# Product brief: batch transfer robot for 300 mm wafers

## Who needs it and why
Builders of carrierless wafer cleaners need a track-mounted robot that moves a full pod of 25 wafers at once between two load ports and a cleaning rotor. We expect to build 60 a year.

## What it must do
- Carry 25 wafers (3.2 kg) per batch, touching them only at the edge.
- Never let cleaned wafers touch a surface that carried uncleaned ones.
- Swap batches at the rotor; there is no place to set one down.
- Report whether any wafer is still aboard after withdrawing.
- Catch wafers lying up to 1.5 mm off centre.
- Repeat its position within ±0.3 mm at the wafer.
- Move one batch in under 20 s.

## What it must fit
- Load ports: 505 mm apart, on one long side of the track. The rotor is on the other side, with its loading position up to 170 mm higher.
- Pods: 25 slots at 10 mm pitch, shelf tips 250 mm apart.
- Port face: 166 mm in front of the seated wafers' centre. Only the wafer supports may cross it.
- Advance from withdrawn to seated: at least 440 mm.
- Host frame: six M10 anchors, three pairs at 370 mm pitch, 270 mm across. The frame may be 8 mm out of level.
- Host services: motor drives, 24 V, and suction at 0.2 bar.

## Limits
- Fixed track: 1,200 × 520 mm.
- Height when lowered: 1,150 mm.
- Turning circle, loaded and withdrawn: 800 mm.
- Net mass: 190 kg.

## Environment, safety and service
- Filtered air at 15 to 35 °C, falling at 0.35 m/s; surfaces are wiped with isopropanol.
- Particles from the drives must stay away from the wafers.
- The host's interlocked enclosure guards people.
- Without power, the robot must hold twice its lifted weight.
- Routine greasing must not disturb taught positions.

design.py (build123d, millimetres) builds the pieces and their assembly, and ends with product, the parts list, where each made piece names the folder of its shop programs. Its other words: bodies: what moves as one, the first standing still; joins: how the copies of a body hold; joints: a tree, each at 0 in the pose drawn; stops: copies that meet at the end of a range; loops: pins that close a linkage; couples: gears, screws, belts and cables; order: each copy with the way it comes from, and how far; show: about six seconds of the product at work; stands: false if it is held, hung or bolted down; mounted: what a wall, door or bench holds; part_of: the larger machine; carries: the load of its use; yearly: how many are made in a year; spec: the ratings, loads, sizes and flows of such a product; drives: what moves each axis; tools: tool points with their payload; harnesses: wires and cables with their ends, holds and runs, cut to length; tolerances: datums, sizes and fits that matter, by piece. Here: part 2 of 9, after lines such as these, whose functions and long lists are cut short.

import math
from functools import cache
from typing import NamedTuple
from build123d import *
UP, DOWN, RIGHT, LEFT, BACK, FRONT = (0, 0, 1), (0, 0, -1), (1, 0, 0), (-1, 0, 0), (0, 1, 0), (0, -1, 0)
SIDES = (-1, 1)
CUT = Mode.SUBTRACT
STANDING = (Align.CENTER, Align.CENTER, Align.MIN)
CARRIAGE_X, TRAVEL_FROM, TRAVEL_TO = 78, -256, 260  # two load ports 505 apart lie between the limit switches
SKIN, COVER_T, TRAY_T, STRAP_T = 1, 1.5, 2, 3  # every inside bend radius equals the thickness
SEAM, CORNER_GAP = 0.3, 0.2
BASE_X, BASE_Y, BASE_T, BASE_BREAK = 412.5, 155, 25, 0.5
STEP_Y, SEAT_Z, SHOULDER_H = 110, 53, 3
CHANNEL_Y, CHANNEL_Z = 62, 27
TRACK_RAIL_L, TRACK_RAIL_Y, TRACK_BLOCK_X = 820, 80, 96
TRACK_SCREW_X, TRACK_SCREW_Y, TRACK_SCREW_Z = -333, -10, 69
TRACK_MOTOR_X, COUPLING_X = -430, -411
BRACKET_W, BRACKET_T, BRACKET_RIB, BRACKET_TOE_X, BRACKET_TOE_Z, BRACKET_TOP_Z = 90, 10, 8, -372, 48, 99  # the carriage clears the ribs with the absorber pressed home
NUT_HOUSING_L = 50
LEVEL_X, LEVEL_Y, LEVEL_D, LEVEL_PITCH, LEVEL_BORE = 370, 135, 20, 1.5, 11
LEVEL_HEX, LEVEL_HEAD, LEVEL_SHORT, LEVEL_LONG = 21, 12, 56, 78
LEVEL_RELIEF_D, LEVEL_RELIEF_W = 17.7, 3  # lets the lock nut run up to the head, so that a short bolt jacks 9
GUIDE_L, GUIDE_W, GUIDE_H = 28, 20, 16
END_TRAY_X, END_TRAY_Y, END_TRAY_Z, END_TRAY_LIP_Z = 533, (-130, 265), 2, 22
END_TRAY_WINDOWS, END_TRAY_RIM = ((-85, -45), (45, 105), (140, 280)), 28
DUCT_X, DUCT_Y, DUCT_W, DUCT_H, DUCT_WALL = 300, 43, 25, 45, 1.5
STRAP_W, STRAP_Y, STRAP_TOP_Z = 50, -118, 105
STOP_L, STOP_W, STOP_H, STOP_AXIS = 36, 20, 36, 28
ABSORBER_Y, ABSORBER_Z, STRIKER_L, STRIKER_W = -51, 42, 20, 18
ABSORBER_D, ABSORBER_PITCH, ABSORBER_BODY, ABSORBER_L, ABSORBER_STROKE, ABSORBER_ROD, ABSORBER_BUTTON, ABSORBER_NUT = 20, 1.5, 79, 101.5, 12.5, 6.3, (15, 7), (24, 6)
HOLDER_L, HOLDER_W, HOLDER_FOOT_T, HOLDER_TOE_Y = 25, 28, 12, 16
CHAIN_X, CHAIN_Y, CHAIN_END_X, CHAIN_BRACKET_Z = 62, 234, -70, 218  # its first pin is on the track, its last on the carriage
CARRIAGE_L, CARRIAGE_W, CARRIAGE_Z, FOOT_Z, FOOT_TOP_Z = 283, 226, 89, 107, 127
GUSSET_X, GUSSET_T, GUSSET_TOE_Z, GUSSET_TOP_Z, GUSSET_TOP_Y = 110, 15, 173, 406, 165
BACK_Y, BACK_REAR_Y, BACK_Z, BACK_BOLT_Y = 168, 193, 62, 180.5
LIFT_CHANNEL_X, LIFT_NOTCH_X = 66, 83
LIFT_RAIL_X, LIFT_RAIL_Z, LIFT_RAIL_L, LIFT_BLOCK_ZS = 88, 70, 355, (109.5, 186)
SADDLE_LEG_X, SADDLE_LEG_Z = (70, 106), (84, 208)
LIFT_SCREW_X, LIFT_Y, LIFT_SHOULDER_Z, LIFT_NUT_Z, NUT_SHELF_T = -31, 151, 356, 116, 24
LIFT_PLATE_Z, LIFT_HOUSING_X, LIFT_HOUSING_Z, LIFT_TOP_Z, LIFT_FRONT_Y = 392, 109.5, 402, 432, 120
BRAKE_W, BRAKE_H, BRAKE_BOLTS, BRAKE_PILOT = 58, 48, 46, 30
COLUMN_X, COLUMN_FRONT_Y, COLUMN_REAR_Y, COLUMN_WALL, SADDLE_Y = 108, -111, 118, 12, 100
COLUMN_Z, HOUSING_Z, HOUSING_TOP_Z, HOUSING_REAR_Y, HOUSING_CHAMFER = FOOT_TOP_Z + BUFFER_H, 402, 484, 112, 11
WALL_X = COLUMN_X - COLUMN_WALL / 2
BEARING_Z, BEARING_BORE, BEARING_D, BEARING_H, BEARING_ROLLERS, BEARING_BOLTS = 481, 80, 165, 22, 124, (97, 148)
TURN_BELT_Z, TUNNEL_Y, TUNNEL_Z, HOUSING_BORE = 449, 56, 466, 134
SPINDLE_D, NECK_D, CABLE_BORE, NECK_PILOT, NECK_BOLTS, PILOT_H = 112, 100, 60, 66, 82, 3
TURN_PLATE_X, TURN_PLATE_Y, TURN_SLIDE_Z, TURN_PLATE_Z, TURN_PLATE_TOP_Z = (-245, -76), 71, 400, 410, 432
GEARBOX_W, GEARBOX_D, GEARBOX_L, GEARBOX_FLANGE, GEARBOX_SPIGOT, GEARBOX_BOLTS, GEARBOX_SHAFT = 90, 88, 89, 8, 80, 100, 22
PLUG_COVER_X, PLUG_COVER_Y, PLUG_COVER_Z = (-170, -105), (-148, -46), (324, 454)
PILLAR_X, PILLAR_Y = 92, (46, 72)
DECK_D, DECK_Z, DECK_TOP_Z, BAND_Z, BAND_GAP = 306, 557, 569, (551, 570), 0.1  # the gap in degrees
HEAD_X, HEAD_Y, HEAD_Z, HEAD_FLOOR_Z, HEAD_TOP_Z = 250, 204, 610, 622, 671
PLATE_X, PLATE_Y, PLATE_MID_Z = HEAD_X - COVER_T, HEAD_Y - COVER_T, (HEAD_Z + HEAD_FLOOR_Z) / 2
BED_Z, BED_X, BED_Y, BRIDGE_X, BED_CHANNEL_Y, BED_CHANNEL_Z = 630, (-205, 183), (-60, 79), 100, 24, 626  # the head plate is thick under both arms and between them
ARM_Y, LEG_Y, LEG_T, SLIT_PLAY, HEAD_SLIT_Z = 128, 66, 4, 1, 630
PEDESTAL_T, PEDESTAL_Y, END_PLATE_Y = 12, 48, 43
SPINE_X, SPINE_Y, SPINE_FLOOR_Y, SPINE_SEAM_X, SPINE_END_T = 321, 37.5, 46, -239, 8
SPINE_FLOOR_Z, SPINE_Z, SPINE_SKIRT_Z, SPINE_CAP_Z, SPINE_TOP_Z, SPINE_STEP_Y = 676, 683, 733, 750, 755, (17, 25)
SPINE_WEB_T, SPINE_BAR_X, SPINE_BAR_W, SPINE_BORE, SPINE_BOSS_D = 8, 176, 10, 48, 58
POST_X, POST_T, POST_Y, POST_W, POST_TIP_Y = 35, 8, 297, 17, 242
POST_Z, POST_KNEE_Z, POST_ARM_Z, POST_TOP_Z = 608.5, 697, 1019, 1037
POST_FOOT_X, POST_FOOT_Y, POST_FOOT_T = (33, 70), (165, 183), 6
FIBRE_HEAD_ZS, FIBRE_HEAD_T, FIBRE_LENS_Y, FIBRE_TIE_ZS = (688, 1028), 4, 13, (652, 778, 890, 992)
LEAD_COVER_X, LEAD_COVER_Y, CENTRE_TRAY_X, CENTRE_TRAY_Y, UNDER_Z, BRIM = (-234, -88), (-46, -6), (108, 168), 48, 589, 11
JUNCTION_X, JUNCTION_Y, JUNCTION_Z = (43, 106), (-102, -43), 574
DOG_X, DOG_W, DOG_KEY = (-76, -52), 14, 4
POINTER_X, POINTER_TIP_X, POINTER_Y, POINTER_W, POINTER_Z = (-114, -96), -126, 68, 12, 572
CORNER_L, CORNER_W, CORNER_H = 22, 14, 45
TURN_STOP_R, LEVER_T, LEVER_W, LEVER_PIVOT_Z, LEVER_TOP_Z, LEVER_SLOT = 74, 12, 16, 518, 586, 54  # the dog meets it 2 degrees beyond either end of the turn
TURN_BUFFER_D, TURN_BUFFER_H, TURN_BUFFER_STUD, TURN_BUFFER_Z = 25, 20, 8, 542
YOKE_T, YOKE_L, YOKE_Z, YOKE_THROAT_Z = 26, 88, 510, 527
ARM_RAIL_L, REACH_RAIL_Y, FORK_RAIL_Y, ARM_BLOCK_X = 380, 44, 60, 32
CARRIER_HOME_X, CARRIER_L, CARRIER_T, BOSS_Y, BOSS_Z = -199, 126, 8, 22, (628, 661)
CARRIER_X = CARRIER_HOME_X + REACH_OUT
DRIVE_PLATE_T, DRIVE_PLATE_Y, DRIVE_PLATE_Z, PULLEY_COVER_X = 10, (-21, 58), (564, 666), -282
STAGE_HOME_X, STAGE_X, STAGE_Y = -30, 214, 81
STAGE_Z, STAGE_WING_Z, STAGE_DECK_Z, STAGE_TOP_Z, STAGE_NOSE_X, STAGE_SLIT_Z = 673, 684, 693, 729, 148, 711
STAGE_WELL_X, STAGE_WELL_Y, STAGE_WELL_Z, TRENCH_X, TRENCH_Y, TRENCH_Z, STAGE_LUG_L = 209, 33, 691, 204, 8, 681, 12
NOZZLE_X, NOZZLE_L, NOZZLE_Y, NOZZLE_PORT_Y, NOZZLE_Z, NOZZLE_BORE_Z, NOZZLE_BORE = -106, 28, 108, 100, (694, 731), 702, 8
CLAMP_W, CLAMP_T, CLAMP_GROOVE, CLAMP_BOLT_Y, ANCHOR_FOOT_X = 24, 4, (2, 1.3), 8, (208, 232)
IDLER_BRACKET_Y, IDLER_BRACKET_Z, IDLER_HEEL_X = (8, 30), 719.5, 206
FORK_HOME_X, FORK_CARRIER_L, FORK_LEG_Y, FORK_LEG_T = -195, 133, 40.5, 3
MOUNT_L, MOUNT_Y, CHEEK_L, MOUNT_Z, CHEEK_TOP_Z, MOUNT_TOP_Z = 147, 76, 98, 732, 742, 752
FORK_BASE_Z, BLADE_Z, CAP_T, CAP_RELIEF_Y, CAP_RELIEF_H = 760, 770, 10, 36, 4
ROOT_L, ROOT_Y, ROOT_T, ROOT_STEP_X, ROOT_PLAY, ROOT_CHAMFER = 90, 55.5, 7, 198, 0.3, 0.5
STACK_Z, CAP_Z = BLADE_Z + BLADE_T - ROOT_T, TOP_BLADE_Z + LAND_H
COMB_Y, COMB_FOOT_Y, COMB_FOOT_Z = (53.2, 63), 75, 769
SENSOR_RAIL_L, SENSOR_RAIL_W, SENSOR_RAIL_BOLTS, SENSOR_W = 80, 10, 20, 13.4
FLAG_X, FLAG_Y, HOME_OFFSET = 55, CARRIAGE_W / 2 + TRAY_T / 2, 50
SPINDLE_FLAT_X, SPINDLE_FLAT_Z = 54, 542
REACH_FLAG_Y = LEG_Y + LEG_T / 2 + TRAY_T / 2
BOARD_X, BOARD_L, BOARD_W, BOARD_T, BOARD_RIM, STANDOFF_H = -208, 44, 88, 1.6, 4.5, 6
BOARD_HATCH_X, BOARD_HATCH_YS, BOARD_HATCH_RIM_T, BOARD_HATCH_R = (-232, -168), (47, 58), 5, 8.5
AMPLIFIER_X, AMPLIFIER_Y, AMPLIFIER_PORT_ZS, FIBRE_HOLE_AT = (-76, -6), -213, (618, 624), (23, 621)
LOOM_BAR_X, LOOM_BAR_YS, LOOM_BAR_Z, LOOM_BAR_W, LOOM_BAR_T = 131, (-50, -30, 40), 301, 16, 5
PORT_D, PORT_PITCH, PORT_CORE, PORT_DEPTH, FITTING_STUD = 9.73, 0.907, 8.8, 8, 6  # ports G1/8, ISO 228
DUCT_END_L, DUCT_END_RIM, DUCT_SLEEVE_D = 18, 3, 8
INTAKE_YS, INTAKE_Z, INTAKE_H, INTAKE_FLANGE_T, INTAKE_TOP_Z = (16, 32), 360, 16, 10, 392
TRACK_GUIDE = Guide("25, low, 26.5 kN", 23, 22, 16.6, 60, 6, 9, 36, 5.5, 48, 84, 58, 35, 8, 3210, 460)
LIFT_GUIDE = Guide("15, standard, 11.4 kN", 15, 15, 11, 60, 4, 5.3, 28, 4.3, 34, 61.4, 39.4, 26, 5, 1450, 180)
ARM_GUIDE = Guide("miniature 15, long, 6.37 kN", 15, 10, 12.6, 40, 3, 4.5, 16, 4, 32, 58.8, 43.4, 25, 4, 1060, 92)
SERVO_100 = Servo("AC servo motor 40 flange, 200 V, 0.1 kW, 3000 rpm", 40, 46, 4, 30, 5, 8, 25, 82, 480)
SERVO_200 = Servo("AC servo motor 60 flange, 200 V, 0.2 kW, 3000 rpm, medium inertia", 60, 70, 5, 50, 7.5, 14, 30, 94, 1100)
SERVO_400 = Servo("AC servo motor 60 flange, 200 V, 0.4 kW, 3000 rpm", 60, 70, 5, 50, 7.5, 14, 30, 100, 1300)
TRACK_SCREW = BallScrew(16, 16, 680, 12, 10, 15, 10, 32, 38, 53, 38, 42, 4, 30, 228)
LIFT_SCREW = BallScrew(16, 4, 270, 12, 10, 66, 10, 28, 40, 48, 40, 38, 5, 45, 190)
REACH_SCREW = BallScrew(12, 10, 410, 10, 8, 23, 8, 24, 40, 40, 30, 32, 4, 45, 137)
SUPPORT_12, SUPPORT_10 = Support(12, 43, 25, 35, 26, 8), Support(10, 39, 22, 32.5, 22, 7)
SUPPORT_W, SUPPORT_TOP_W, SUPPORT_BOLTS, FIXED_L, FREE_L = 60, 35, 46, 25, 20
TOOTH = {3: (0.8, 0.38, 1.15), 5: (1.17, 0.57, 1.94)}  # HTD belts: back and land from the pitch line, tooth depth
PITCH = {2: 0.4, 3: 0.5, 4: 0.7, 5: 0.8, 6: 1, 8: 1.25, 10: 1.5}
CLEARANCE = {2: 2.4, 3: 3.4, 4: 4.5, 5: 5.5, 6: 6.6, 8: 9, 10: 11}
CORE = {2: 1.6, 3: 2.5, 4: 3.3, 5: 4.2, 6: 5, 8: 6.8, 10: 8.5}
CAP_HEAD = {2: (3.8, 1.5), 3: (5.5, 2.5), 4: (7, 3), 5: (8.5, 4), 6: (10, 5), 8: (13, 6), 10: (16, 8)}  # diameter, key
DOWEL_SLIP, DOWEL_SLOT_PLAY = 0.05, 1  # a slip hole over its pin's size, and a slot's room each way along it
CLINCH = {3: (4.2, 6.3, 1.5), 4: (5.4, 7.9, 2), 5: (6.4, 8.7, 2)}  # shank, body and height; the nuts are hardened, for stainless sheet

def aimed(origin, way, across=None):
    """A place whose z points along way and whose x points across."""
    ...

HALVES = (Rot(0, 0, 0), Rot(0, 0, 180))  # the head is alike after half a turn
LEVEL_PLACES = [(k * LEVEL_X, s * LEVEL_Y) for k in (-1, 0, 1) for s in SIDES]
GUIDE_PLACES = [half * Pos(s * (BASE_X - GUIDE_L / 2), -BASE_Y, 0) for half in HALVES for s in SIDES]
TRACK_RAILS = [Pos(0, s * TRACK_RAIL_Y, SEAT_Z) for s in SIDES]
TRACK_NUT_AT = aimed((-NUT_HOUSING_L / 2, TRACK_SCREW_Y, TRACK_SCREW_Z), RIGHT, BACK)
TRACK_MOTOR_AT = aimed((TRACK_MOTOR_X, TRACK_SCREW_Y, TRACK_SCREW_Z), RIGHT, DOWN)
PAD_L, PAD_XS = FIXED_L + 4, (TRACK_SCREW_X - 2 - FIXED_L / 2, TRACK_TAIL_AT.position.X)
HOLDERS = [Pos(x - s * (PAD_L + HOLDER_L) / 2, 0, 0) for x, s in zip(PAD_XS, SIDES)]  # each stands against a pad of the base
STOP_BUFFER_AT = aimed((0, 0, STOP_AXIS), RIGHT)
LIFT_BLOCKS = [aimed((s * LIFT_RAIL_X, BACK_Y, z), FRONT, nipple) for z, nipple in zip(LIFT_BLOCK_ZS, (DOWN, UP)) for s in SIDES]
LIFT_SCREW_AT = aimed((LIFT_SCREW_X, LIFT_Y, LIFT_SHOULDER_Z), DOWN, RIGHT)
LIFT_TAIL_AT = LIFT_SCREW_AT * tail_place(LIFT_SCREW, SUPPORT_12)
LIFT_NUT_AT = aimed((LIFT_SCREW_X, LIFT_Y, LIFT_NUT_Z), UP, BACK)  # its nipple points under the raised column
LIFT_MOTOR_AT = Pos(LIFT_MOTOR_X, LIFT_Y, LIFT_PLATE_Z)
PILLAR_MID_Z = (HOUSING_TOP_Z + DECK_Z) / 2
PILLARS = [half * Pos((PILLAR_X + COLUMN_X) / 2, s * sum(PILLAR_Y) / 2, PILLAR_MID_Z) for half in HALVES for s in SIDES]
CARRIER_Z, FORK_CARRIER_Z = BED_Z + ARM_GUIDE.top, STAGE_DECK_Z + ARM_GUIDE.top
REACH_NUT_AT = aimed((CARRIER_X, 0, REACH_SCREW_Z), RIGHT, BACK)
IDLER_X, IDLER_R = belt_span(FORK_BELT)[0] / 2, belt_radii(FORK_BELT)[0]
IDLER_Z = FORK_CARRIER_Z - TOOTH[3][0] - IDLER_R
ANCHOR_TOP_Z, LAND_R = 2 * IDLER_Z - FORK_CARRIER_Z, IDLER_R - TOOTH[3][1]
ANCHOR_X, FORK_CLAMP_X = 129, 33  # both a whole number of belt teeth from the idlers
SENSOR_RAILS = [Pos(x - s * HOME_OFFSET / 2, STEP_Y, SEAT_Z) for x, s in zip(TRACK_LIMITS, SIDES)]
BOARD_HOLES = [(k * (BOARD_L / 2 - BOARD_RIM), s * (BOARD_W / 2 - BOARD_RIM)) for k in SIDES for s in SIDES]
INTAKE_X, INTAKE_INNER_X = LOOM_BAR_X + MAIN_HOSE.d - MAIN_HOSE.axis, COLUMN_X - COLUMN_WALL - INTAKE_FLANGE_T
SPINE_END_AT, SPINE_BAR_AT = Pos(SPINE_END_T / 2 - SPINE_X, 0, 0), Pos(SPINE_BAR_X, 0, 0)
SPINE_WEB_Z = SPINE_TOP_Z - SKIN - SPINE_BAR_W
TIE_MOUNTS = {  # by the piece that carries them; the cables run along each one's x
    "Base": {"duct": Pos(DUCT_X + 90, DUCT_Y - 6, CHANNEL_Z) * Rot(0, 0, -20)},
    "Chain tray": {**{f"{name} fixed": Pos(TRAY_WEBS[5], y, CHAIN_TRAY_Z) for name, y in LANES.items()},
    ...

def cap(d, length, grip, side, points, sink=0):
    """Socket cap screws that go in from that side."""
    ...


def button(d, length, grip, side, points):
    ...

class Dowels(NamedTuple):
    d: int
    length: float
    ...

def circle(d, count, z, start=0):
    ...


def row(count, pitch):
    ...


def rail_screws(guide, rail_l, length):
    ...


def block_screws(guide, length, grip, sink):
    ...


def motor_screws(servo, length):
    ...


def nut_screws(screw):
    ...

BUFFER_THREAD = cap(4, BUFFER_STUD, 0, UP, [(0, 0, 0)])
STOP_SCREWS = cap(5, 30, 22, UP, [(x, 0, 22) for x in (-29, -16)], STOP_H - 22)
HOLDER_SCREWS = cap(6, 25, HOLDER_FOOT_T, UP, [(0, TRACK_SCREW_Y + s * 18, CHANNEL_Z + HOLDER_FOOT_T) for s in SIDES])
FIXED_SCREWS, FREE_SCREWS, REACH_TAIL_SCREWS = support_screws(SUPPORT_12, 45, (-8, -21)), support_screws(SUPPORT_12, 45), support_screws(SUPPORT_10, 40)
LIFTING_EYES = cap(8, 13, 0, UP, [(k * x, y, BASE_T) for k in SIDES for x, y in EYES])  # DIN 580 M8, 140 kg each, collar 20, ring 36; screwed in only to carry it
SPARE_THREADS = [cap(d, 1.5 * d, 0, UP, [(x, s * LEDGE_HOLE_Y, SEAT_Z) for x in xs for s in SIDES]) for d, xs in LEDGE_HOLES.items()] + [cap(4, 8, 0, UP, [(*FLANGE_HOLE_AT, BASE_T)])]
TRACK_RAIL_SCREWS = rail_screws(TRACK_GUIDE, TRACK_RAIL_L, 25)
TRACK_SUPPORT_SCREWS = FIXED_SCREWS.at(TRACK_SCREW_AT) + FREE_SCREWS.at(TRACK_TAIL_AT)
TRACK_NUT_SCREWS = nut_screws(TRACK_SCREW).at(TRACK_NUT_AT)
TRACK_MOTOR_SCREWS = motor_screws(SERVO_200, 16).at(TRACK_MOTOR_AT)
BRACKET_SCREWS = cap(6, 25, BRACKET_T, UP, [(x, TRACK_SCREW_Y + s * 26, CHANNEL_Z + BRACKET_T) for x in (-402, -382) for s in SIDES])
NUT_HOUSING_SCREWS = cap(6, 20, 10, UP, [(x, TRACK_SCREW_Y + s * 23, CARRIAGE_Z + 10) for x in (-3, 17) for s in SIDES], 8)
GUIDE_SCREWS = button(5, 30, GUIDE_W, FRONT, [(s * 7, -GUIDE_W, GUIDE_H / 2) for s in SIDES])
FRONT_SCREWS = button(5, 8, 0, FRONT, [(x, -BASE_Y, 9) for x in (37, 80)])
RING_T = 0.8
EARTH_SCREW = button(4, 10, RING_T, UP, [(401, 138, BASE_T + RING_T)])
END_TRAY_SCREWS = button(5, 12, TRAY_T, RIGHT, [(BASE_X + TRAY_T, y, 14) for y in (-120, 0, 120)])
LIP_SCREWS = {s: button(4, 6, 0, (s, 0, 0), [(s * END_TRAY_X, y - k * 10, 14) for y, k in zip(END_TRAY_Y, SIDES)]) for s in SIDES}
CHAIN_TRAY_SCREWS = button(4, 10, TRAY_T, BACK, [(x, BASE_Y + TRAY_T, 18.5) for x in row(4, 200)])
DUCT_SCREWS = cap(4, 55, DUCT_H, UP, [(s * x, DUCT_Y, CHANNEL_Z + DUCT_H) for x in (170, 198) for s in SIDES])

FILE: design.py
STRAP_FOOT_SCREWS = button(5, 12, STRAP_T, UP, [(CARRIAGE_X + s * 15, -143, BASE_T + STRAP_T) for s in SIDES])
STRAP_LOCK_SCREWS = button(5, 6, 0, FRONT, [(CARRIAGE_X + s * 15, STRAP_Y - STRAP_T, STRAP_TOP_Z - 8) for s in SIDES])  # released from the carriage

FOOT_SCREWS = cap(6, 25, 14, UP, [(s * 133, y, FOOT_Z + 14) for s in SIDES for y in (-99, -33, 33, 99)], 6)
GUSSET_FOOT_SCREWS = cap(8, 25, 11, DOWN, [(0, y, FOOT_TOP_Z - 11) for y in (-70, 0, 70)], 9)
GUSSETS = [Pos(s * (GUSSET_X + GUSSET_T / 2), 0, 0) for s in SIDES]
WASHER_T = 2
GUSSET_BOLTS = {s: cap(10, 30, GUSSET_T + WASHER_T, (s, 0, 0), [(s * (GUSSET_T / 2 + WASHER_T), BACK_BOLT_Y, z) for z in (142, 392)]) for s in SIDES}
GUSSET_MID_BOLTS = {s: cap(8, 20, 9, (s, 0, 0), [(s * (9 - GUSSET_T / 2), BACK_BOLT_Y, 267)], GUSSET_T - 9) for s in SIDES}
BACK_BOLTS = [bolts[s].at(at) for bolts in (GUSSET_BOLTS, GUSSET_MID_BOLTS) for s, at in zip(SIDES, GUSSETS)]
CHAIN_BRACKET_SCREWS = button(5, 12, STRAP_T, BACK, [(x, BACK_REAR_Y + STRAP_T, CHAIN_BRACKET_Z - 17) for x in (-40, 100)])
LIFT_RAIL_SCREWS = rail_screws(LIFT_GUIDE, LIFT_RAIL_L, 20)
LIFT_BLOCK_SCREWS = block_screws(LIFT_GUIDE, 16, 12, 28).at(*LIFT_BLOCKS)
LIFT_SUPPORT_SCREWS = FIXED_SCREWS.at(LIFT_SCREW_AT) + FREE_SCREWS.at(LIFT_TAIL_AT)
LIFT_NUT_SCREWS = nut_screws(LIFT_SCREW).at(LIFT_NUT_AT)
LIFT_MOTOR_SCREWS = motor_screws(SERVO_400, 16).at(LIFT_MOTOR_AT)
LIFT_PLATE_SCREWS = cap(5, 16, 4.5, UP, [(x, 185, LIFT_PLATE_Z + 4.5) for x in (-42, -20)], 5.5)
LIFT_HOUSING_SCREWS = cap(8, 45, 31, UP, [(s * (LIFT_NOTCH_X - 10), BACK_BOLT_Y, LIFT_PLATE_Z + 31) for s in SIDES], 9)  # they take the thrust on the upper buffer
BRAKE_SCREWS = cap(4, 50, BRAKE_H - 4, UP, [(k * BRAKE_BOLTS / 2, s * BRAKE_BOLTS / 2, BRAKE_H - 4) for k in SIDES for s in SIDES], 4)
NUT_BRACKET_SCREWS = cap(6, 20, 10, FRONT, [(LIFT_SCREW_X + s * 22, COLUMN_REAR_Y - 10, z) for s in SIDES for z in (148, 170)], 8)

SIDE_SCREWS = {s: cap(6, 16, 5, (s, 0, 0), [(s * (COLUMN_X - 7), (SADDLE_Y + COLUMN_REAR_Y) / 2, z) for z in (LIFT_BLOCK_ZS[1], 255, 340)], 7) for s in SIDES}
FLOOR_SCREWS = {s: cap(5, 16, 6, (s, 0, 0), [(s * (COLUMN_X - 6), y, COLUMN_Z + COLUMN_WALL / 2) for y in (-80, 0, 80)], 6) for s in SIDES}
FRONT_COVER_SCREWS = button(4, 8, SKIN, FRONT, [(s * WALL_X, COLUMN_FRONT_Y - SKIN, z) for s in SIDES for z in (156, 276, 396)])
HOUSING_SCREWS = {s: cap(6, 100, HOUSING_TOP_Z - HOUSING_Z, UP, [(s * WALL_X, k * 90, HOUSING_TOP_Z) for k in SIDES]) for s in SIDES}
OUTER_RING_SCREWS = cap(5, 25, BEARING_H - 5.4, UP, circle(BEARING_BOLTS[1], 10, BEARING_H - 5.4), 5.4)
WHEEL_Z = TURN_BELT_Z - 15
SPINDLE_SCREWS = cap(5, 80, BEARING_Z + BEARING_H - WHEEL_Z, DOWN, circle(BEARING_BOLTS[0], 10, WHEEL_Z - BEARING_Z))
BEARING_AT = Pos(0, 0, BEARING_Z)
TURN_PLATE_SCREWS = cap(6, 35, TURN_PLATE_TOP_Z - TURN_PLATE_Z, DOWN, [(x, s * 63.5, TURN_PLATE_Z) for x in (-100, -86) for s in SIDES])
TURN_SLIDE_SCREWS = cap(6, 20, TURN_PLATE_Z - TURN_SLIDE_Z, DOWN, [(x, s * 60, TURN_SLIDE_Z) for x in (-225, -145) for s in SIDES])
GEARBOX_SCREWS = cap(6, 16, GEARBOX_FLANGE, DOWN, circle(GEARBOX_BOLTS, 4, -GEARBOX_FLANGE, 45))
TURN_MOTOR_SCREWS = motor_screws(SERVO_200, 16).at(Pos(0, 0, -GEARBOX_L))
SLIDE_THREAD = cap(4, 6, 0, FRONT, [(-177, -TURN_PLATE_Y, (TURN_SLIDE_Z + TURN_PLATE_Z) / 2)])  # spare
TENSION_T, TENSION_GAP = 10, 2
TENSION_SCREWS = cap(4, 20, TENSION_T, LEFT, [(TURN_PLATE_X[0] - TENSION_T, s * 11, 416) for s in SIDES])
DRAW_SCREW = cap(5, 20, TENSION_T + TENSION_GAP, LEFT, [(TURN_PLATE_X[0] - TENSION_T, 0, (TURN_SLIDE_Z + TURN_PLATE_Z) / 2)])
BELT_COVER_SCREWS = [button(3, 6, SKIN, (0, s, 0), [(x, s * (TURN_PLATE_Y + SKIN), 427) for x in (-234, -124)]) for s in SIDES]
PLUG_COVER_SCREWS = button(3, 6, COVER_T, FRONT, [(x, -TURN_PLATE_Y - COVER_T, 415.5) for x in (-180, -190)])
PLUG_COVER_STAY = button(3, 6, COVER_T, LEFT, [(-COLUMN_X - COVER_T, -82, PLUG_COVER_Z[1] + 7)])
DECK_SCREWS = cap(6, 90, DECK_Z + 5 - HOUSING_TOP_Z, UP, [(-2, 0, DECK_Z + 5 - PILLAR_MID_Z)], 7)
PILLAR_FACE = (COLUMN_X - PILLAR_X) / 2 + SKIN
PILLAR_SCREWS = {s: button(3, 6, SKIN, RIGHT, [(PILLAR_FACE, s * 5.5, z) for z in (-5, 22)]) for s in SIDES}
HOOD_SCREWS = PILLAR_SCREWS[1].at(PILLARS[0]) + PILLAR_SCREWS[-1].at(PILLARS[1])
FRONT_SHROUD_SCREWS = [PILLAR_SCREWS[-1].at(PILLARS[0]), PILLAR_SCREWS[1].at(PILLARS[3])]
REAR_SHROUD_SCREWS = [PILLAR_SCREWS[1].at(PILLARS[1]), PILLAR_SCREWS[-1].at(PILLARS[2])]
SKIRT_SCREWS = [button(3, 6, SKIN, (s, 0, 0), [(s * (COLUMN_X + SKIN), y, 421) for y in (78, 100)]) for s in SIDES]
HATCH_SCREWS = button(3, 6, SKIN, FRONT, [(s * 16, -COLUMN_X - 2 * SKIN, z) for s in SIDES for z in (499, 537)])
BAND_SCREWS = button(4, 8, SKIN, RIGHT, [(DECK_D / 2 + SKIN, 0, DECK_Z + 5)]).at(Rot(0, 0, 9), Rot(0, 0, 81))

NECK_SCREWS = cap(6, 25, HEAD_FLOOR_Z - HEAD_Z, UP, circle(NECK_BOLTS, 8, HEAD_FLOOR_Z, 22.5), BED_Z - HEAD_FLOOR_Z)
CORNERS = [Pos(k * (PLATE_X - CORNER_L / 2), s * (PLATE_Y - CORNER_W / 2), HEAD_FLOOR_Z) * Rot(0, 0, 90 - 90 * k) for k in SIDES for s in SIDES]
CORNER_SCREW = cap(4, 16, 7, DOWN, [(-4, 0, -7)], 5)
CORNER_SIDE_SCREWS = {s: button(3, 6, COVER_T, (0, s, 0), [(5, s * (CORNER_W / 2 + COVER_T), z) for z in (5, 38)]) for s in SIDES}
HEAD_SIDE_SCREWS = CORNER_SIDE_SCREWS[1].at(CORNERS[0]) + CORNER_SIDE_SCREWS[-1].at(CORNERS[2])
HEAD_END_SCREWS = button(3, 6, COVER_T, RIGHT, [(HEAD_X, y, PLATE_MID_Z + rise) for y, rise in ((-194, 0), (-159, 3), (-140, 3), (-134, -1), (-68, 0), (194, 0))])
CENTRE_COVER_SCREWS = button(3, 6, COVER_T, RIGHT, [(HEAD_X, y, PLATE_MID_Z) for y in (-37, 14)])
PEDESTAL_X = PLATE_X - PEDESTAL_T / 2
PEDESTAL_SCREWS = cap(5, 16, 6, DOWN, [(PEDESTAL_X, s * 26, HEAD_FLOOR_Z - 6) for s in SIDES], 6)
END_PLATE_SCREWS = button(3, 8, COVER_T + SKIN, RIGHT, [(HEAD_X + SKIN, s * 38, 627) for s in SIDES])
SPINE_SCREWS = cap(4, 20, SPINE_Z - HEAD_TOP_Z + COVER_T, UP, [(PEDESTAL_X, y, SPINE_Z) for y in (-41.5, 22)])
SPINE_END_SCREWS = cap(4, 16, SPINE_Z - SPINE_FLOOR_Z, DOWN, [(0, s * 25, SPINE_FLOOR_Z) for s in SIDES])
SPINE_WEB_SCREWS = cap(4, 16, SPINE_Z - SPINE_FLOOR_Z, DOWN, [(s * x, 0, SPINE_FLOOR_Z) for x in (50, 215) for s in SIDES])
SPINE_BAR_SCREW = cap(4, 12, SPINE_BAR_W / 2, UP, [(0, 0, SPINE_WEB_Z + SPINE_BAR_W / 2)], SPINE_BAR_W / 2)
SPINE_COVER_SCREWS = {s: button(3, 6, SKIN, (0, s, 0), [(0, s * SPINE_Y, SPINE_WEB_Z + 4)]) for s in SIDES}
SPINE_SKIRT_SCREWS = SPINE_COVER_SCREWS[1].at(SPINE_END_AT, SPINE_BAR_AT.inverse(), SPINE_BAR_AT)
SPINE_TIP_SCREWS = button(3, 6, SKIN, FRONT, [(0, -SPINE_Y, z) for z in (691, 742)])
SPINE_CAP_SCREW = button(3, 6, SKIN, FRONT, [(SPINE_SEAM_X - 16, -SPINE_Y, (SPINE_FLOOR_Z + SPINE_Z) / 2)])
SIDE_DUCT_SCREWS = button(3, 6, SKIN, DOWN, [(x, -194, HEAD_Z - SKIN) for x in (-180, 0, 180)])
POST_FOOT_SCREWS = button(5, 16, HEAD_Z - POST_Z + POST_FOOT_T, DOWN, [(x, -sum(POST_FOOT_Y) / 2, POST_Z - POST_FOOT_T) for x in (42, 57)])
POST_SCREW_YS = [y - (POST_Y + POST_TIP_Y) / 2 for y in row(5, 10)]
POST_SCREWS = [button(4, 16, POST_FOOT_T, DOWN, [(POST_X + POST_T / 2, y, POST_Z - POST_FOOT_T) for y in POST_SCREW_YS[::4]]),
               cap(4, 12, 2, DOWN, [(POST_X + POST_T / 2, y, POST_Z - 2) for y in POST_SCREW_YS[1:4]], POST_FOOT_T - 2)]  # these lie flush
FIBRE_HEADS = [Pos(POST_X, -POST_TIP_Y - 4, z) for z in FIBRE_HEAD_ZS]
FIBRE_HEAD_SCREWS = cap(2, 8, FIBRE_HEAD_T, LEFT, [(-FIBRE_HEAD_T, 0, s * 4) for s in SIDES])
LEAD_COVER_SCREWS = button(3, 6, SKIN, DOWN, [(x - k * 10, y + s * 6, HEAD_Z - SKIN) for x, k in zip(LEAD_COVER_X, SIDES) for y, s in zip(LEAD_COVER_Y, SIDES)])
CENTRE_TRAY_SCREWS = button(3, 6, SKIN, DOWN, [(sum(CENTRE_TRAY_X) / 2, s * (CENTRE_TRAY_Y + 6), HEAD_Z - SKIN) for s in SIDES])
JUNCTION_SCREWS = cap(4, 40, 31, DOWN, [(x - s * 7, y - s * 7, HEAD_Z - 31) for x, y, s in zip(JUNCTION_X, JUNCTION_Y, SIDES)], 5)
DOG_SCREWS = cap(6, 20, 9, UP, [(sum(DOG_X) / 2 + s * 6.5, 0, HEAD_Z + DOG_KEY + 9) for s in SIDES], BED_Z - HEAD_Z - DOG_KEY - 9)
YOKE_SCREWS = cap(6, 16, 5.5, UP, [(k * 7.5, s * (YOKE_L / 2 - 8), DECK_Z + 5.5) for k in SIDES for s in SIDES], DECK_TOP_Z - DECK_Z - 5.5)
TURN_BUFFER_THREAD = cap(6, TURN_BUFFER_STUD, 0, UP, [(0, 0, 0)])
POINTER_SCREW = cap(4, 40, 31, DOWN, [(POINTER_X[1] - 7, POINTER_Y, HEAD_Z - 31)], 8)

ARM_RAIL_SCREWS = rail_screws(ARM_GUIDE, ARM_RAIL_L, 10)
ARM_BLOCK_SCREWS = block_screws(ARM_GUIDE, 8, 4.5, CARRIER_T - 4.5)
REACH_NUT_SCREWS = nut_screws(REACH_SCREW).at(REACH_NUT_AT)
REACH_MOTOR_SCREWS = motor_screws(SERVO_100, 20)._replace(grip=SERVO_100.flange + DRIVE_PLATE_T)
DRIVE_PLATE_SCREWS = cap(5, 20, DRIVE_PLATE_T, LEFT, [(-PLATE_X - DRIVE_PLATE_T, y, PLATE_MID_Z) for y in (-12, 46)])
PULLEY_COVER_SCREWS = [button(3, 6, SKIN, (0, s, 0), [(-PLATE_X - 6, y + s * SKIN, z) for z in (587, 644)]) for y, s in zip(DRIVE_PLATE_Y, SIDES)]
ANCHOR_SCREWS = cap(4, 50, 41, UP, [(sum(ANCHOR_FOOT_X) / 2 + s * 6, 0, HEAD_FLOOR_Z + 41) for s in SIDES], 6)
LEG_SCREWS = [cap(4, 12, LEG_T, (0, s, 0), [(CARRIER_X + CARRIER_L / 2 + x, s * (LEG_Y + LEG_T / 2), (STAGE_Z + STAGE_WING_Z) / 2) for x in row(3, 40)]) for s in SIDES]
IDLER_BRACKET_SCREWS = cap(4, 35, IDLER_BRACKET_Z - STAGE_WELL_Z, UP, [(IDLER_HEEL_X - 7, sum(IDLER_BRACKET_Y) / 2 + s * 6, IDLER_BRACKET_Z) for s in SIDES])
IDLER_AXLE = cap(5, 25, 2 * IDLER_BRACKET_Y[0], FRONT, [(IDLER_X, -IDLER_BRACKET_Y[0], IDLER_Z)])
ANCHOR_CLAMP_AT, FORK_CLAMP_AT = Pos(ANCHOR_X, 0, IDLER_Z - LAND_R), Pos(FORK_CLAMP_X, 0, IDLER_Z + LAND_R) * Rot(180, 0, 0)
BELT_WEB = TOOTH[3][0] + TOOTH[3][1]
ANCHOR_CLAMP_SCREWS = cap(3, 12, CLAMP_T + BELT_WEB, UP, [(0, s * CLAMP_BOLT_Y, CLAMP_T) for s in SIDES])
FORK_CLAMP_SCREWS = cap(3, 10, 4.5 + BELT_WEB, DOWN, [(0, s * CLAMP_BOLT_Y, -4.5 - BELT_WEB) for s in SIDES], CARRIER_T - 4.5)
STAGE_SCREW_Z = (STAGE_WING_Z + STAGE_DECK_Z) / 2
STAGE_END_SCREWS = [button(3, 6, COVER_T, (s, 0, 0), [(s * STAGE_X, y, STAGE_SCREW_Z) for y in (-67, 0, 67)]) for s in SIDES]
STAGE_DUCT_SCREWS = button(3, 8, COVER_T + SKIN, FRONT, [(s * (STAGE_X - 5.5), -STAGE_Y - SKIN, z) for s, z in zip(SIDES, (STAGE_Z + 6, STAGE_SCREW_Z))])
NOZZLE_SCREWS = button(3, 8, COVER_T, FRONT, [(NOZZLE_X + s * 9.5, STAGE_Y - COVER_T, NOZZLE_BORE_Z) for s in SIDES])
CHEEK_W = MOUNT_Y - FORK_LEG_Y - FORK_LEG_T / 2
CHEEKS = [Pos(CHEEK_L / 2, 0, 0) * half for half in HALVES]
CHEEK_SCREWS = cap(4, 40, CHEEK_W + FORK_LEG_T - 6, BACK, [(x, MOUNT_Y - 6, (MOUNT_Z + CHEEK_TOP_Z) / 2) for x in (-35, 0, 35)], 6)
FORK_SCREW_Y = 69
FORK_SCREWS = [cap(5, length, top - MOUNT_TOP_Z, UP, [(x, s * FORK_SCREW_Y, top) for x in xs for s in SIDES]) for length, top, xs in ((25, COMB_FOOT_Z, (8, 82)), (16, FORK_BASE_Z, (111, 139)))]
FORK_JACKS = cap(5, 8, 0, UP, [(x, s * FORK_SCREW_Y, FORK_BASE_Z) for x in (ROOT_L / 2, 125) for s in SIDES])  # set screws that level the fork against its fixing screws
COMBS = [Pos(ROOT_L / 2, 0, 0) * half for half in HALVES]
COMB_SCREW_Y = (ROOT_Y + COMB_Y[1]) / 2
COMB_SCREWS = button(4, 20, CAP_T, UP, [(s * 36, COMB_SCREW_Y, CAP_Z + CAP_T) for s in SIDES])
COMB_FOOT_SCREWS = cap(4, 12, FORK_BASE_Z - MOUNT_TOP_Z - 4.5, DOWN, [(s * 24, COMB_SCREW_Y, MOUNT_TOP_Z + 4.5) for s in SIDES], 4.5)

SENSOR_RAIL_SCREWS = cap(4, 12, 5.5, BACK, [(s * SENSOR_RAIL_BOLTS / 2, 5.5, -SENSOR_RAIL_W) for s in SIDES], SENSOR_RAIL_W - 5.5)
SENSOR_SCREWS = button(3, 8, 3, UP, [(s * 9.5, 0, 3) for s in SIDES])
SHORT_SENSOR_SCREWS = button(3, 8, 3, UP, [(s * 3.5, 10, 3) for s in SIDES])
FLAG_SCREWS = button(3, 8, TRAY_T, BACK, [(FLAG_X + s * 5, FLAG_Y + TRAY_T / 2, (CARRIAGE_Z + FOOT_Z) / 2) for s in SIDES])
LIFT_FLAG_SCREWS = button(3, 8, TRAY_T, LEFT, [(SADDLE_LEG_X[0] - TRAY_T, COLUMN_REAR_Y + y, SADDLE_LEG_Z[0] + 5) for y in (6, 16)])

TURN_FLAG_SCREWS = button(3, 8, COVER_T, RIGHT, [(SPINDLE_FLAT_X + COVER_T, 0, SPINDLE_FLAT_Z - z) for z in (10, 22)])
REACH_FLAG_X = CARRIER_X + CARRIER_L - 16
REACH_FLAG_SCREWS = button(3, 8, TRAY_T, BACK, [(REACH_FLAG_X + s * 10, REACH_FLAG_Y + TRAY_T / 2, CARRIER_Z + CARRIER_T / 2) for s in SIDES])
STANDOFF_THREADS = cap(3, STANDOFF_H, 0, UP, [(x, y, -STANDOFF_H) for x, y in BOARD_HOLES])
BOARD_HATCH_SCREWS = cap(3, 8, BOARD_HATCH_RIM_T - 3, DOWN, [(sum(BOARD_HATCH_X) / 2, s * sum(BOARD_HATCH_YS) / 2, HEAD_Z + 3) for s in SIDES], 3)
BOARD_SCREWS = button(3, 5, BOARD_T, UP, [(x, y, BOARD_T) for x, y in BOARD_HOLES])
HEAD_EARTH_SCREW = button(4, 8, RING_T, UP, [(-134, 30, HEAD_FLOOR_Z + RING_T)])
COLUMN_EARTH_SCREWS = button(4, 8, RING_T, UP, [(x, -42, COLUMN_Z + COLUMN_WALL + RING_T) for x in (26, 42)])
DUCT_END_SCREW = button(3, 8, DUCT_WALL, UP, [(-DUCT_END_L / 2, 0, DUCT_H / 2)])
INTAKE_SCREWS = cap(4, 16, INTAKE_FLANGE_T, LEFT, [(INTAKE_INNER_X, y, INTAKE_TOP_Z - 8) for y in INTAKE_YS])
AMPLIFIER_SCREWS = button(3, 6, SKIN, DOWN, [(x - s * 12, AMPLIFIER_Y, HEAD_Z - SKIN) for x, s in zip(AMPLIFIER_X, SIDES)])
LOOM_BAR_SCREWS = button(4, 30, LOOM_BAR_X - COLUMN_X, RIGHT, [(LOOM_BAR_X, y - s * 5, LOOM_BAR_Z) for y, s in zip(LOOM_BAR_YS, SIDES)])
SADDLE_SCREW = button(3, 6, 2.5, UP, [(0, 0, 2.5)])
SADDLE_SCREWS = {piece: SADDLE_SCREW.at(*places.values()) for piece, places in TIE_MOUNTS.items()}

HOST_DOWELS = Dowels(8, 40, [Pos(s * 330, -140) for s in SIDES])  # they stand in the host's frame
FOOT_DOWELS = Dowels(6, 20, [Pos(s * TRACK_BLOCK_X, 0, FOOT_Z) for s in SIDES])
GUSSET_DOWELS = Dowels(6, 20, [aimed((0, s * 35, FOOT_TOP_Z), DOWN) for s in SIDES])
HOUSING_DOWELS = {s: Dowels(5, 16, [Pos(s * WALL_X, s * 79, HOUSING_Z)]) for s in SIDES}
LEG_DOWELS = [Dowels(5, 16, [aimed((CARRIER_X + CARRIER_L / 2 + k * 55, s * (LEG_Y - LEG_T / 2), (STAGE_Z + STAGE_WING_Z) / 2), (0, s, 0)) for k in SIDES]) for s in SIDES]  # they carry the arm's moment in shear
COMB_DOWELS = [Dowels(4, 12, [Pos(0, COMB_SCREW_Y, z)]) for z in (FORK_BASE_Z, CAP_Z - 1)]  # they keep the cap square over the base
FORK_DOWELS = Dowels(5, 16, [Pos(x, 20, MOUNT_TOP_Z) for x in (14, MOUNT_L - 14)])  # off the middle, so that the fork fits one way only
FORK_SLIP_HOLE = FORK_DOWELS.slip_hole()
LEVER_PIN = Dowels(8, YOKE_T, [aimed((0, 0, LEVER_PIVOT_Z), RIGHT)])
LEVER_EYE = LEVER_PIN._replace(d=8.05)


# ================================================================ features, used inside BuildPart
def both(half, middle=0):
    return middle - half, middle + half


def block(xs, ys, zs, mode=Mode.ADD):
    with Locations((min(xs), min(ys), min(zs))):
        Box(*(abs(b - a) for a, b in (xs, ys, zs)), align=Align.MIN, mode=mode)


def round_bar(d, zs, *places, mode=Mode.ADD):
    """A cylinder along the z of each place."""
    with Locations(*[place * Pos(0, 0, min(zs)) for place in places or [Location()]]):
        Cylinder(d / 2, abs(zs[1] - zs[0]), align=STANDING, mode=mode)


def bore(d, zs, *places):
    round_bar(d, zs, *places, mode=CUT)


def outline(plane, corners):
    """A polygon; a corner's third number rounds it."""
    with BuildSketch(plane) as sketch:
        Polygon(*[corner[:2] for corner in corners], align=None)
        for u, v, radius in (corner for corner in corners if len(corner) > 2):
            fillet(sketch.vertices().sort_by_distance((u, v, 0))[0], radius)
    return sketch.sketch


def prism(axis, corners, span, mode=Mode.ADD):
    """An outline extruded along an axis. Its corners are (y, z) for X, (x, z) for Y and (x, y) for Z."""
    plane = {"X": Plane.YZ.offset(min(span)), "Y": Plane.XZ.offset(-max(span)), "Z": Plane.XY.offset(min(span))}[axis]
    extrude(outline(plane, corners), amount=abs(span[1] - span[0]), dir=plane.z_dir, mode=mode)


def rounded(us, vs, radius):
    return [(us[0], vs[0], radius), (us[1], vs[0], radius), (us[1], vs[1], radius), (us[0], vs[1], radius)]


def pocket(axis, us, vs, span, radius):
    prism(axis, rounded(us, vs, radius), span, CUT)


def octagon(width, corner):
    a, b = width / 2, width / 2 - corner
    return [(a, -b), (a, b), (b, a), (-b, a), (-a, b), (-a, -b), (-b, -a), (b, -a)]


def hexagon(flats):
    return [point[:2] for point in circle(flats / math.cos(math.pi / 6), 6, 0)]


def turned(corners, mode=Mode.ADD):
    revolve(outline(Plane.XZ, corners), Axis.Z, mode=mode)


def beside(line, gap):
    """The line that runs gap to the left of a line."""
    ways = [(Vector(b) - Vector(a)).normalized() for a, b in zip(line, line[1:])]
    mitres = [(a + b) / (1 + a.dot(b)) for a, b in zip([ways[0], *ways], [*ways, ways[-1]])]
    return [(u - gap * mitre.Y, v + gap * mitre.X) for (u, v), mitre in zip(line, mitres)]


def folded(axis, line, span, t, corners=()):
    """Sheet folded about an axis. One face follows the line, and the metal lies to its left. Corners where two folds meet get a square relief."""
    near, far = list(line), beside(line, t)
    for k in range(1, len(line) - 1):
        to_left = (Vector(line[k]) - Vector(line[k - 1])).cross(Vector(line[k + 1]) - Vector(line[k])).Z > 0
        near[k], far[k] = (*near[k], 2 * t if to_left else t), (*far[k], t if to_left else 2 * t)
    prism(axis, near + far[::-1], span)
    for corner in corners:
        block(*[both(2.5 * t, at) for at in corner], CUT)


def within(span, t):
    """The width of a flange that closes the corners with its two neighbours."""
    return min(span) + t + CORNER_GAP, max(span) - t - CORNER_GAP


def drill(*patterns):
    for screws in patterns:
        bore(CLEARANCE[screws.d], (-screws.grip - 0.1, 0), *screws.places)
        if screws.sink:
            bore(CAP_HEAD[screws.d][0] + 1, (0, screws.sink), *screws.places)


def tap(*patterns, through=0):
    """Threads that run two pitches past the screw's tip, in holes drilled two more; or right through that thickness."""
    for screws in patterns:
        pitch = PITCH[screws.d]
        bore(screws.d, (-screws.grip - through if through else -screws.length - 2 * pitch, -screws.grip), *screws.places)
        if not through:
            bore(CORE[screws.d], (-screws.length - 4 * pitch, -screws.grip), *screws.places)


def clinch(t, *patterns):
    """Holes for clinch nuts in sheet of that thickness."""
    for screws in patterns:
        bore(CLINCH[screws.d][0], (-screws.grip - t, -screws.grip), *screws.places)


def slotted(d, zs, play, along, *places):
    """A bore drawn out by play to either side."""
    with BuildSketch(*[Plane(place.position, x_dir=along, z_dir=place.z_axis.direction).offset(min(zs)) for place in places]) as slots:
        SlotCenterToCenter(2 * play, d)
    return extrude(slots.sketch, amount=abs(zs[1] - zs[0]), mode=CUT)


def slot(screws, play, along):
    slotted(CLEARANCE[screws.d], (-screws.grip - 0.1, 0), play, along, *screws.places)
    if screws.sink:
        slotted(CAP_HEAD[screws.d][0] + 1, (0, screws.sink), play, along, *screws.places)


def ream(*patterns, through=0):
    """Dowel holes H7, 2 deeper than the pin reaches, or right through that thickness."""
    for dowels in patterns:
        bore(dowels.d, both(through or dowels.length / 2 + 2), *dowels.places)


def hole_and_slot(*pairs):
    """Takes two pins that are pressed into the mating piece, however their distance scatters: the slot points at the hole."""
    for dowels in pairs:
        hole, (first, second) = dowels.slip_hole(), dowels.places
        ream(hole)
        slotted(hole.d, both(dowels.length / 2 + 1), DOWEL_SLOT_PLAY, second.position - first.position, second)


def port(length, *places):
    bore(PORT_D, (-PORT_DEPTH, 0), *places)
    bore(PORT_CORE, (-length, 0), *places)


def rims(part, place, d):
    """The edges of the bore of that size at a place."""
    return part.edges().filter_by(GeomType.CIRCLE).filter_by(lambda edge: abs(edge.radius - d / 2) < 0.01 and (edge.arc_center - place.position).cross(place.z_axis.direction).length < 0.01)


def broken(part, axis=Axis.Z, size=0.8):
    """Breaks every edge of a plate that lies across the axis: its corners, then both rims."""
    chamfer(part.edges().filter_by(axis), size)
    chamfer(part.faces().filter_by(axis).edges(), size)


# ================================================================ the list of pieces
PIECES = {}
ALUMINIUM, HARD_ALUMINIUM, STAINLESS = "aluminium 6061-T6", "aluminium 7075-T6", "stainless steel 304"
ANODISED, MIRROR, BRUSHED = "anodised aluminium", "polished stainless steel", "brushed stainless steel"


def made(name, material=ALUMINIUM, finish=ANODISED, **more):
    PIECES[name] = {"folder": name.lower().replace(" ", "_"), "material": material, "finish": finish, **more}
    return cache


def bought(name, sold_as, material, finish, grams, **more):
    PIECES[name] = {"bought": sold_as, "material": material, "finish": finish, "grams": round(grams, 1), **more}
    return cache


def thread(male, d, pitch, zs, place=Location()):
    start, end = ([round(v, 3) for v in (place * Pos(0, 0, z)).position] for z in zs)
    return {"male": male, "d": d, "pitch": pitch, "from": start, "to": end}


def tapped(screws, depth):
    return [thread(False, screws.d, PITCH[screws.d], (-screws.grip, -screws.grip - depth), place) for place in screws.places]


# ================================================================ track
SHOULDER_Y = TRACK_RAIL_Y - TRACK_GUIDE.width / 2
BASE_TOP_Z = SEAT_Z + SHOULDER_H
BASE_FLANK = [(BASE_Y - BASE_BREAK, 0), (BASE_Y, BASE_BREAK), (BASE_Y, BASE_T - 1), (BASE_Y - 1, BASE_T), (STEP_Y, BASE_T), (STEP_Y, SEAT_Z - 1), (STEP_Y - 1, SEAT_Z),
              (SHOULDER_Y, SEAT_Z), (SHOULDER_Y, BASE_TOP_Z - BASE_BREAK), (SHOULDER_Y - BASE_BREAK, BASE_TOP_Z)]
CHANNEL_LIP = [(CHANNEL_Y + BASE_BREAK, BASE_TOP_Z), (CHANNEL_Y, BASE_TOP_Z - BASE_BREAK)]
BASE_HALF = [*BASE_FLANK, *CHANNEL_LIP, (CHANNEL_Y, CHANNEL_Z)]
BASE_SECTION = BASE_HALF + [(-y, z) for y, z in BASE_HALF[::-1]]
PAD_Z = TRACK_SCREW_Z - SUPPORT_12.axis
PADS = [rounded(both(PAD_L / 2, x), both(SUPPORT_W / 2, TRACK_SCREW_Y), 3) for x in PAD_XS]
HOLDER_BAYS = [rounded(both(HOLDER_L / 2 + 18, at.position.X), (ABSORBER_Y - HOLDER_W / 2 - 1, ABSORBER_Y + 8), 10.5) for at in HOLDERS]


@made("Base", threads=[thread(False, LEVEL_D, LEVEL_PITCH, (BASE_T, 0), Pos(x, y)) for x, y in LEVEL_PLACES])
def make_base():
    with BuildPart() as part:
        prism("X", BASE_SECTION, both(BASE_X))
        chamfer(part.faces().filter_by(Axis.X).edges(), BASE_BREAK)
        for pad in PADS:  # under the screw's supports
            prism("Z", pad, (CHANNEL_Z, PAD_Z))
        for bay in HOLDER_BAYS:
            prism("Z", bay, (CHANNEL_Z, BASE_TOP_Z), CUT)
        bore(LEVEL_D, (0, BASE_T), *[Pos(x, y) for x, y in LEVEL_PLACES])
        tap(LIFTING_EYES, *SPARE_THREADS)
        ream(HOST_DOWELS, through=BASE_T)
        tap(TRACK_RAIL_SCREWS.at(*TRACK_RAILS), TRACK_SUPPORT_SCREWS, BRACKET_SCREWS, HOLDER_SCREWS.at(*HOLDERS), DUCT_SCREWS, STRAP_FOOT_SCREWS)
        tap(GUIDE_SCREWS.at(*GUIDE_PLACES), FRONT_SCREWS, EARTH_SCREW, END_TRAY_SCREWS.at(*HALVES), CHAIN_TRAY_SCREWS, SENSOR_RAIL_SCREWS.at(*SENSOR_RAILS), SADDLE_SCREWS["Base"])
    return part.part


def bolt_profiles(length):
    """A levelling bolt's shank and the cone on its head, each from the free end."""
    return [(LEVEL_D / 2 - 1, 0), (LEVEL_D / 2, 1), (LEVEL_D / 2, length - LEVEL_HEAD)], [(LEVEL_HEX / 2 - 0.2, length), (LEVEL_HEX / 2 + 2.4, length - 1.5)]


def levelling_bolt(length):
    """A hollow jack bolt; the host's M10 anchor screw passes through it."""
    (shank, cone), shoulder = bolt_profiles(length), length - LEVEL_HEAD
    with BuildPart() as part:
        prism("Z", hexagon(LEVEL_HEX), (shoulder, length))
        turned([(0, length), *cone, (cone[1][0], 0), (0, 0)], Mode.INTERSECT)
        turned([(0, 0), *shank[:2], (LEVEL_D / 2, shoulder - LEVEL_RELIEF_W), (0, shoulder - LEVEL_RELIEF_W)])
        round_bar(LEVEL_RELIEF_D, (shoulder - LEVEL_RELIEF_W, shoulder))
        bore(LEVEL_BORE, (0, length))
    return part.part


@made("Levelling bolt", "stainless steel 303", "stainless steel", threads=[thread(True, LEVEL_D, LEVEL_PITCH, (0, LEVEL_SHORT - LEVEL_HEAD - LEVEL_RELIEF_W))])
def make_levelling_bolt():
    return levelling_bolt(LEVEL_SHORT)


@made("Long levelling bolt", "stainless steel 303", "stainless steel", threads=[thread(True, LEVEL_D, LEVEL_PITCH, (0, LEVEL_LONG - LEVEL_HEAD - LEVEL_RELIEF_W))])
def make_long_levelling_bolt():
    return levelling_bolt(LEVEL_LONG)


@made("Guide block")
def make_guide_block():
    with BuildPart() as part:
        block(both(GUIDE_L / 2), (-GUIDE_W, 0), (0, GUIDE_H))
        broken(part, Axis.Y)
        drill(GUIDE_SCREWS)
    return part.part


@made("Stop block")
def make_stop_block():
    with BuildPart() as part:
        block((-STOP_L, 0), both(STOP_W / 2), (0, STOP_H))
        drill(STOP_SCREWS)
        tap(BUFFER_THREAD.at(STOP_BUFFER_AT))
    return part.part


HOLDER_BORE_AT = aimed((0, ABSORBER_Y, ABSORBER_Z), RIGHT)


@made("Absorber holder", threads=[thread(False, ABSORBER_D, ABSORBER_PITCH, both(HOLDER_L / 2), HOLDER_BORE_AT)])
def make_absorber_holder():  # its foot hands a blow on to the base's pad
    (near, far), foot, top = both(HOLDER_W / 2, ABSORBER_Y), CHANNEL_Z + HOLDER_FOOT_T, ABSORBER_Z + HOLDER_W / 2
    with BuildPart() as part:
        prism("X", [(near, CHANNEL_Z), (HOLDER_TOE_Y, CHANNEL_Z), (HOLDER_TOE_Y, foot), (far, foot), (far, top), (near, top)], both(HOLDER_L / 2))
        bore(ABSORBER_D, both(HOLDER_L / 2), HOLDER_BORE_AT)
        drill(HOLDER_SCREWS)
    return part.part


@made("Track motor bracket")
def make_track_motor_bracket():
    wall_x, floor_z = TRACK_MOTOR_X + BRACKET_T, CHANNEL_Z + BRACKET_T
    side = [(TRACK_MOTOR_X, CHANNEL_Z), (BRACKET_TOE_X, CHANNEL_Z), (BRACKET_TOE_X, BRACKET_TOE_Z), (wall_x, BRACKET_TOP_Z), (TRACK_MOTOR_X, BRACKET_TOP_Z)]
    with BuildPart() as part:
        prism("Y", side, both(BRACKET_W / 2, TRACK_SCREW_Y))
        pocket("Z", (wall_x, BRACKET_TOE_X + 20), both(BRACKET_W / 2 - BRACKET_RIB, TRACK_SCREW_Y), (floor_z, BRACKET_TOP_Z), 8.5)
        bore(SERVO_200.spigot, (0, BRACKET_T), TRACK_MOTOR_AT)
        drill(BRACKET_SCREWS)
        tap(TRACK_MOTOR_SCREWS, through=BRACKET_T)
    return part.part


@made("Track nut housing")
def make_track_nut_housing():
    zs = both(STRIKER_W / 2, ABSORBER_Z)
    with BuildPart() as part:
        block(both(NUT_HOUSING_L / 2), both(29, TRACK_SCREW_Y), (zs[0], CARRIAGE_Z))
        block(both(STRIKER_L / 2), (ABSORBER_Y - STRIKER_W / 2, TRACK_SCREW_Y), zs)  # meets the shock absorbers
        bore(TRACK_SCREW.nut_d, (0, NUT_HOUSING_L), TRACK_NUT_AT)
        tap(TRACK_NUT_SCREWS, NUT_HOUSING_SCREWS)
    return part.part


@made("Right end tray", STAINLESS, BRUSHED)
def make_right_end_tray():
    with BuildPart() as part:
        folded("Y", [(BASE_X, END_TRAY_LIP_Z), (BASE_X, END_TRAY_Z), (END_TRAY_X, END_TRAY_Z), (END_TRAY_X, END_TRAY_LIP_Z)], END_TRAY_Y, TRAY_T)
        for ys in END_TRAY_WINDOWS[:2]:
            pocket("Z", (BASE_X + 16, END_TRAY_X - END_TRAY_RIM), ys, (0, END_TRAY_LIP_Z), 5)
        pocket("Z", (BASE_X - 10, END_TRAY_X - END_TRAY_RIM), END_TRAY_WINDOWS[2], (0, END_TRAY_LIP_Z), 5)
        drill(END_TRAY_SCREWS)
        clinch(TRAY_T, LIP_SCREWS[1], SADDLE_SCREWS["Right end tray"])
    return part.part
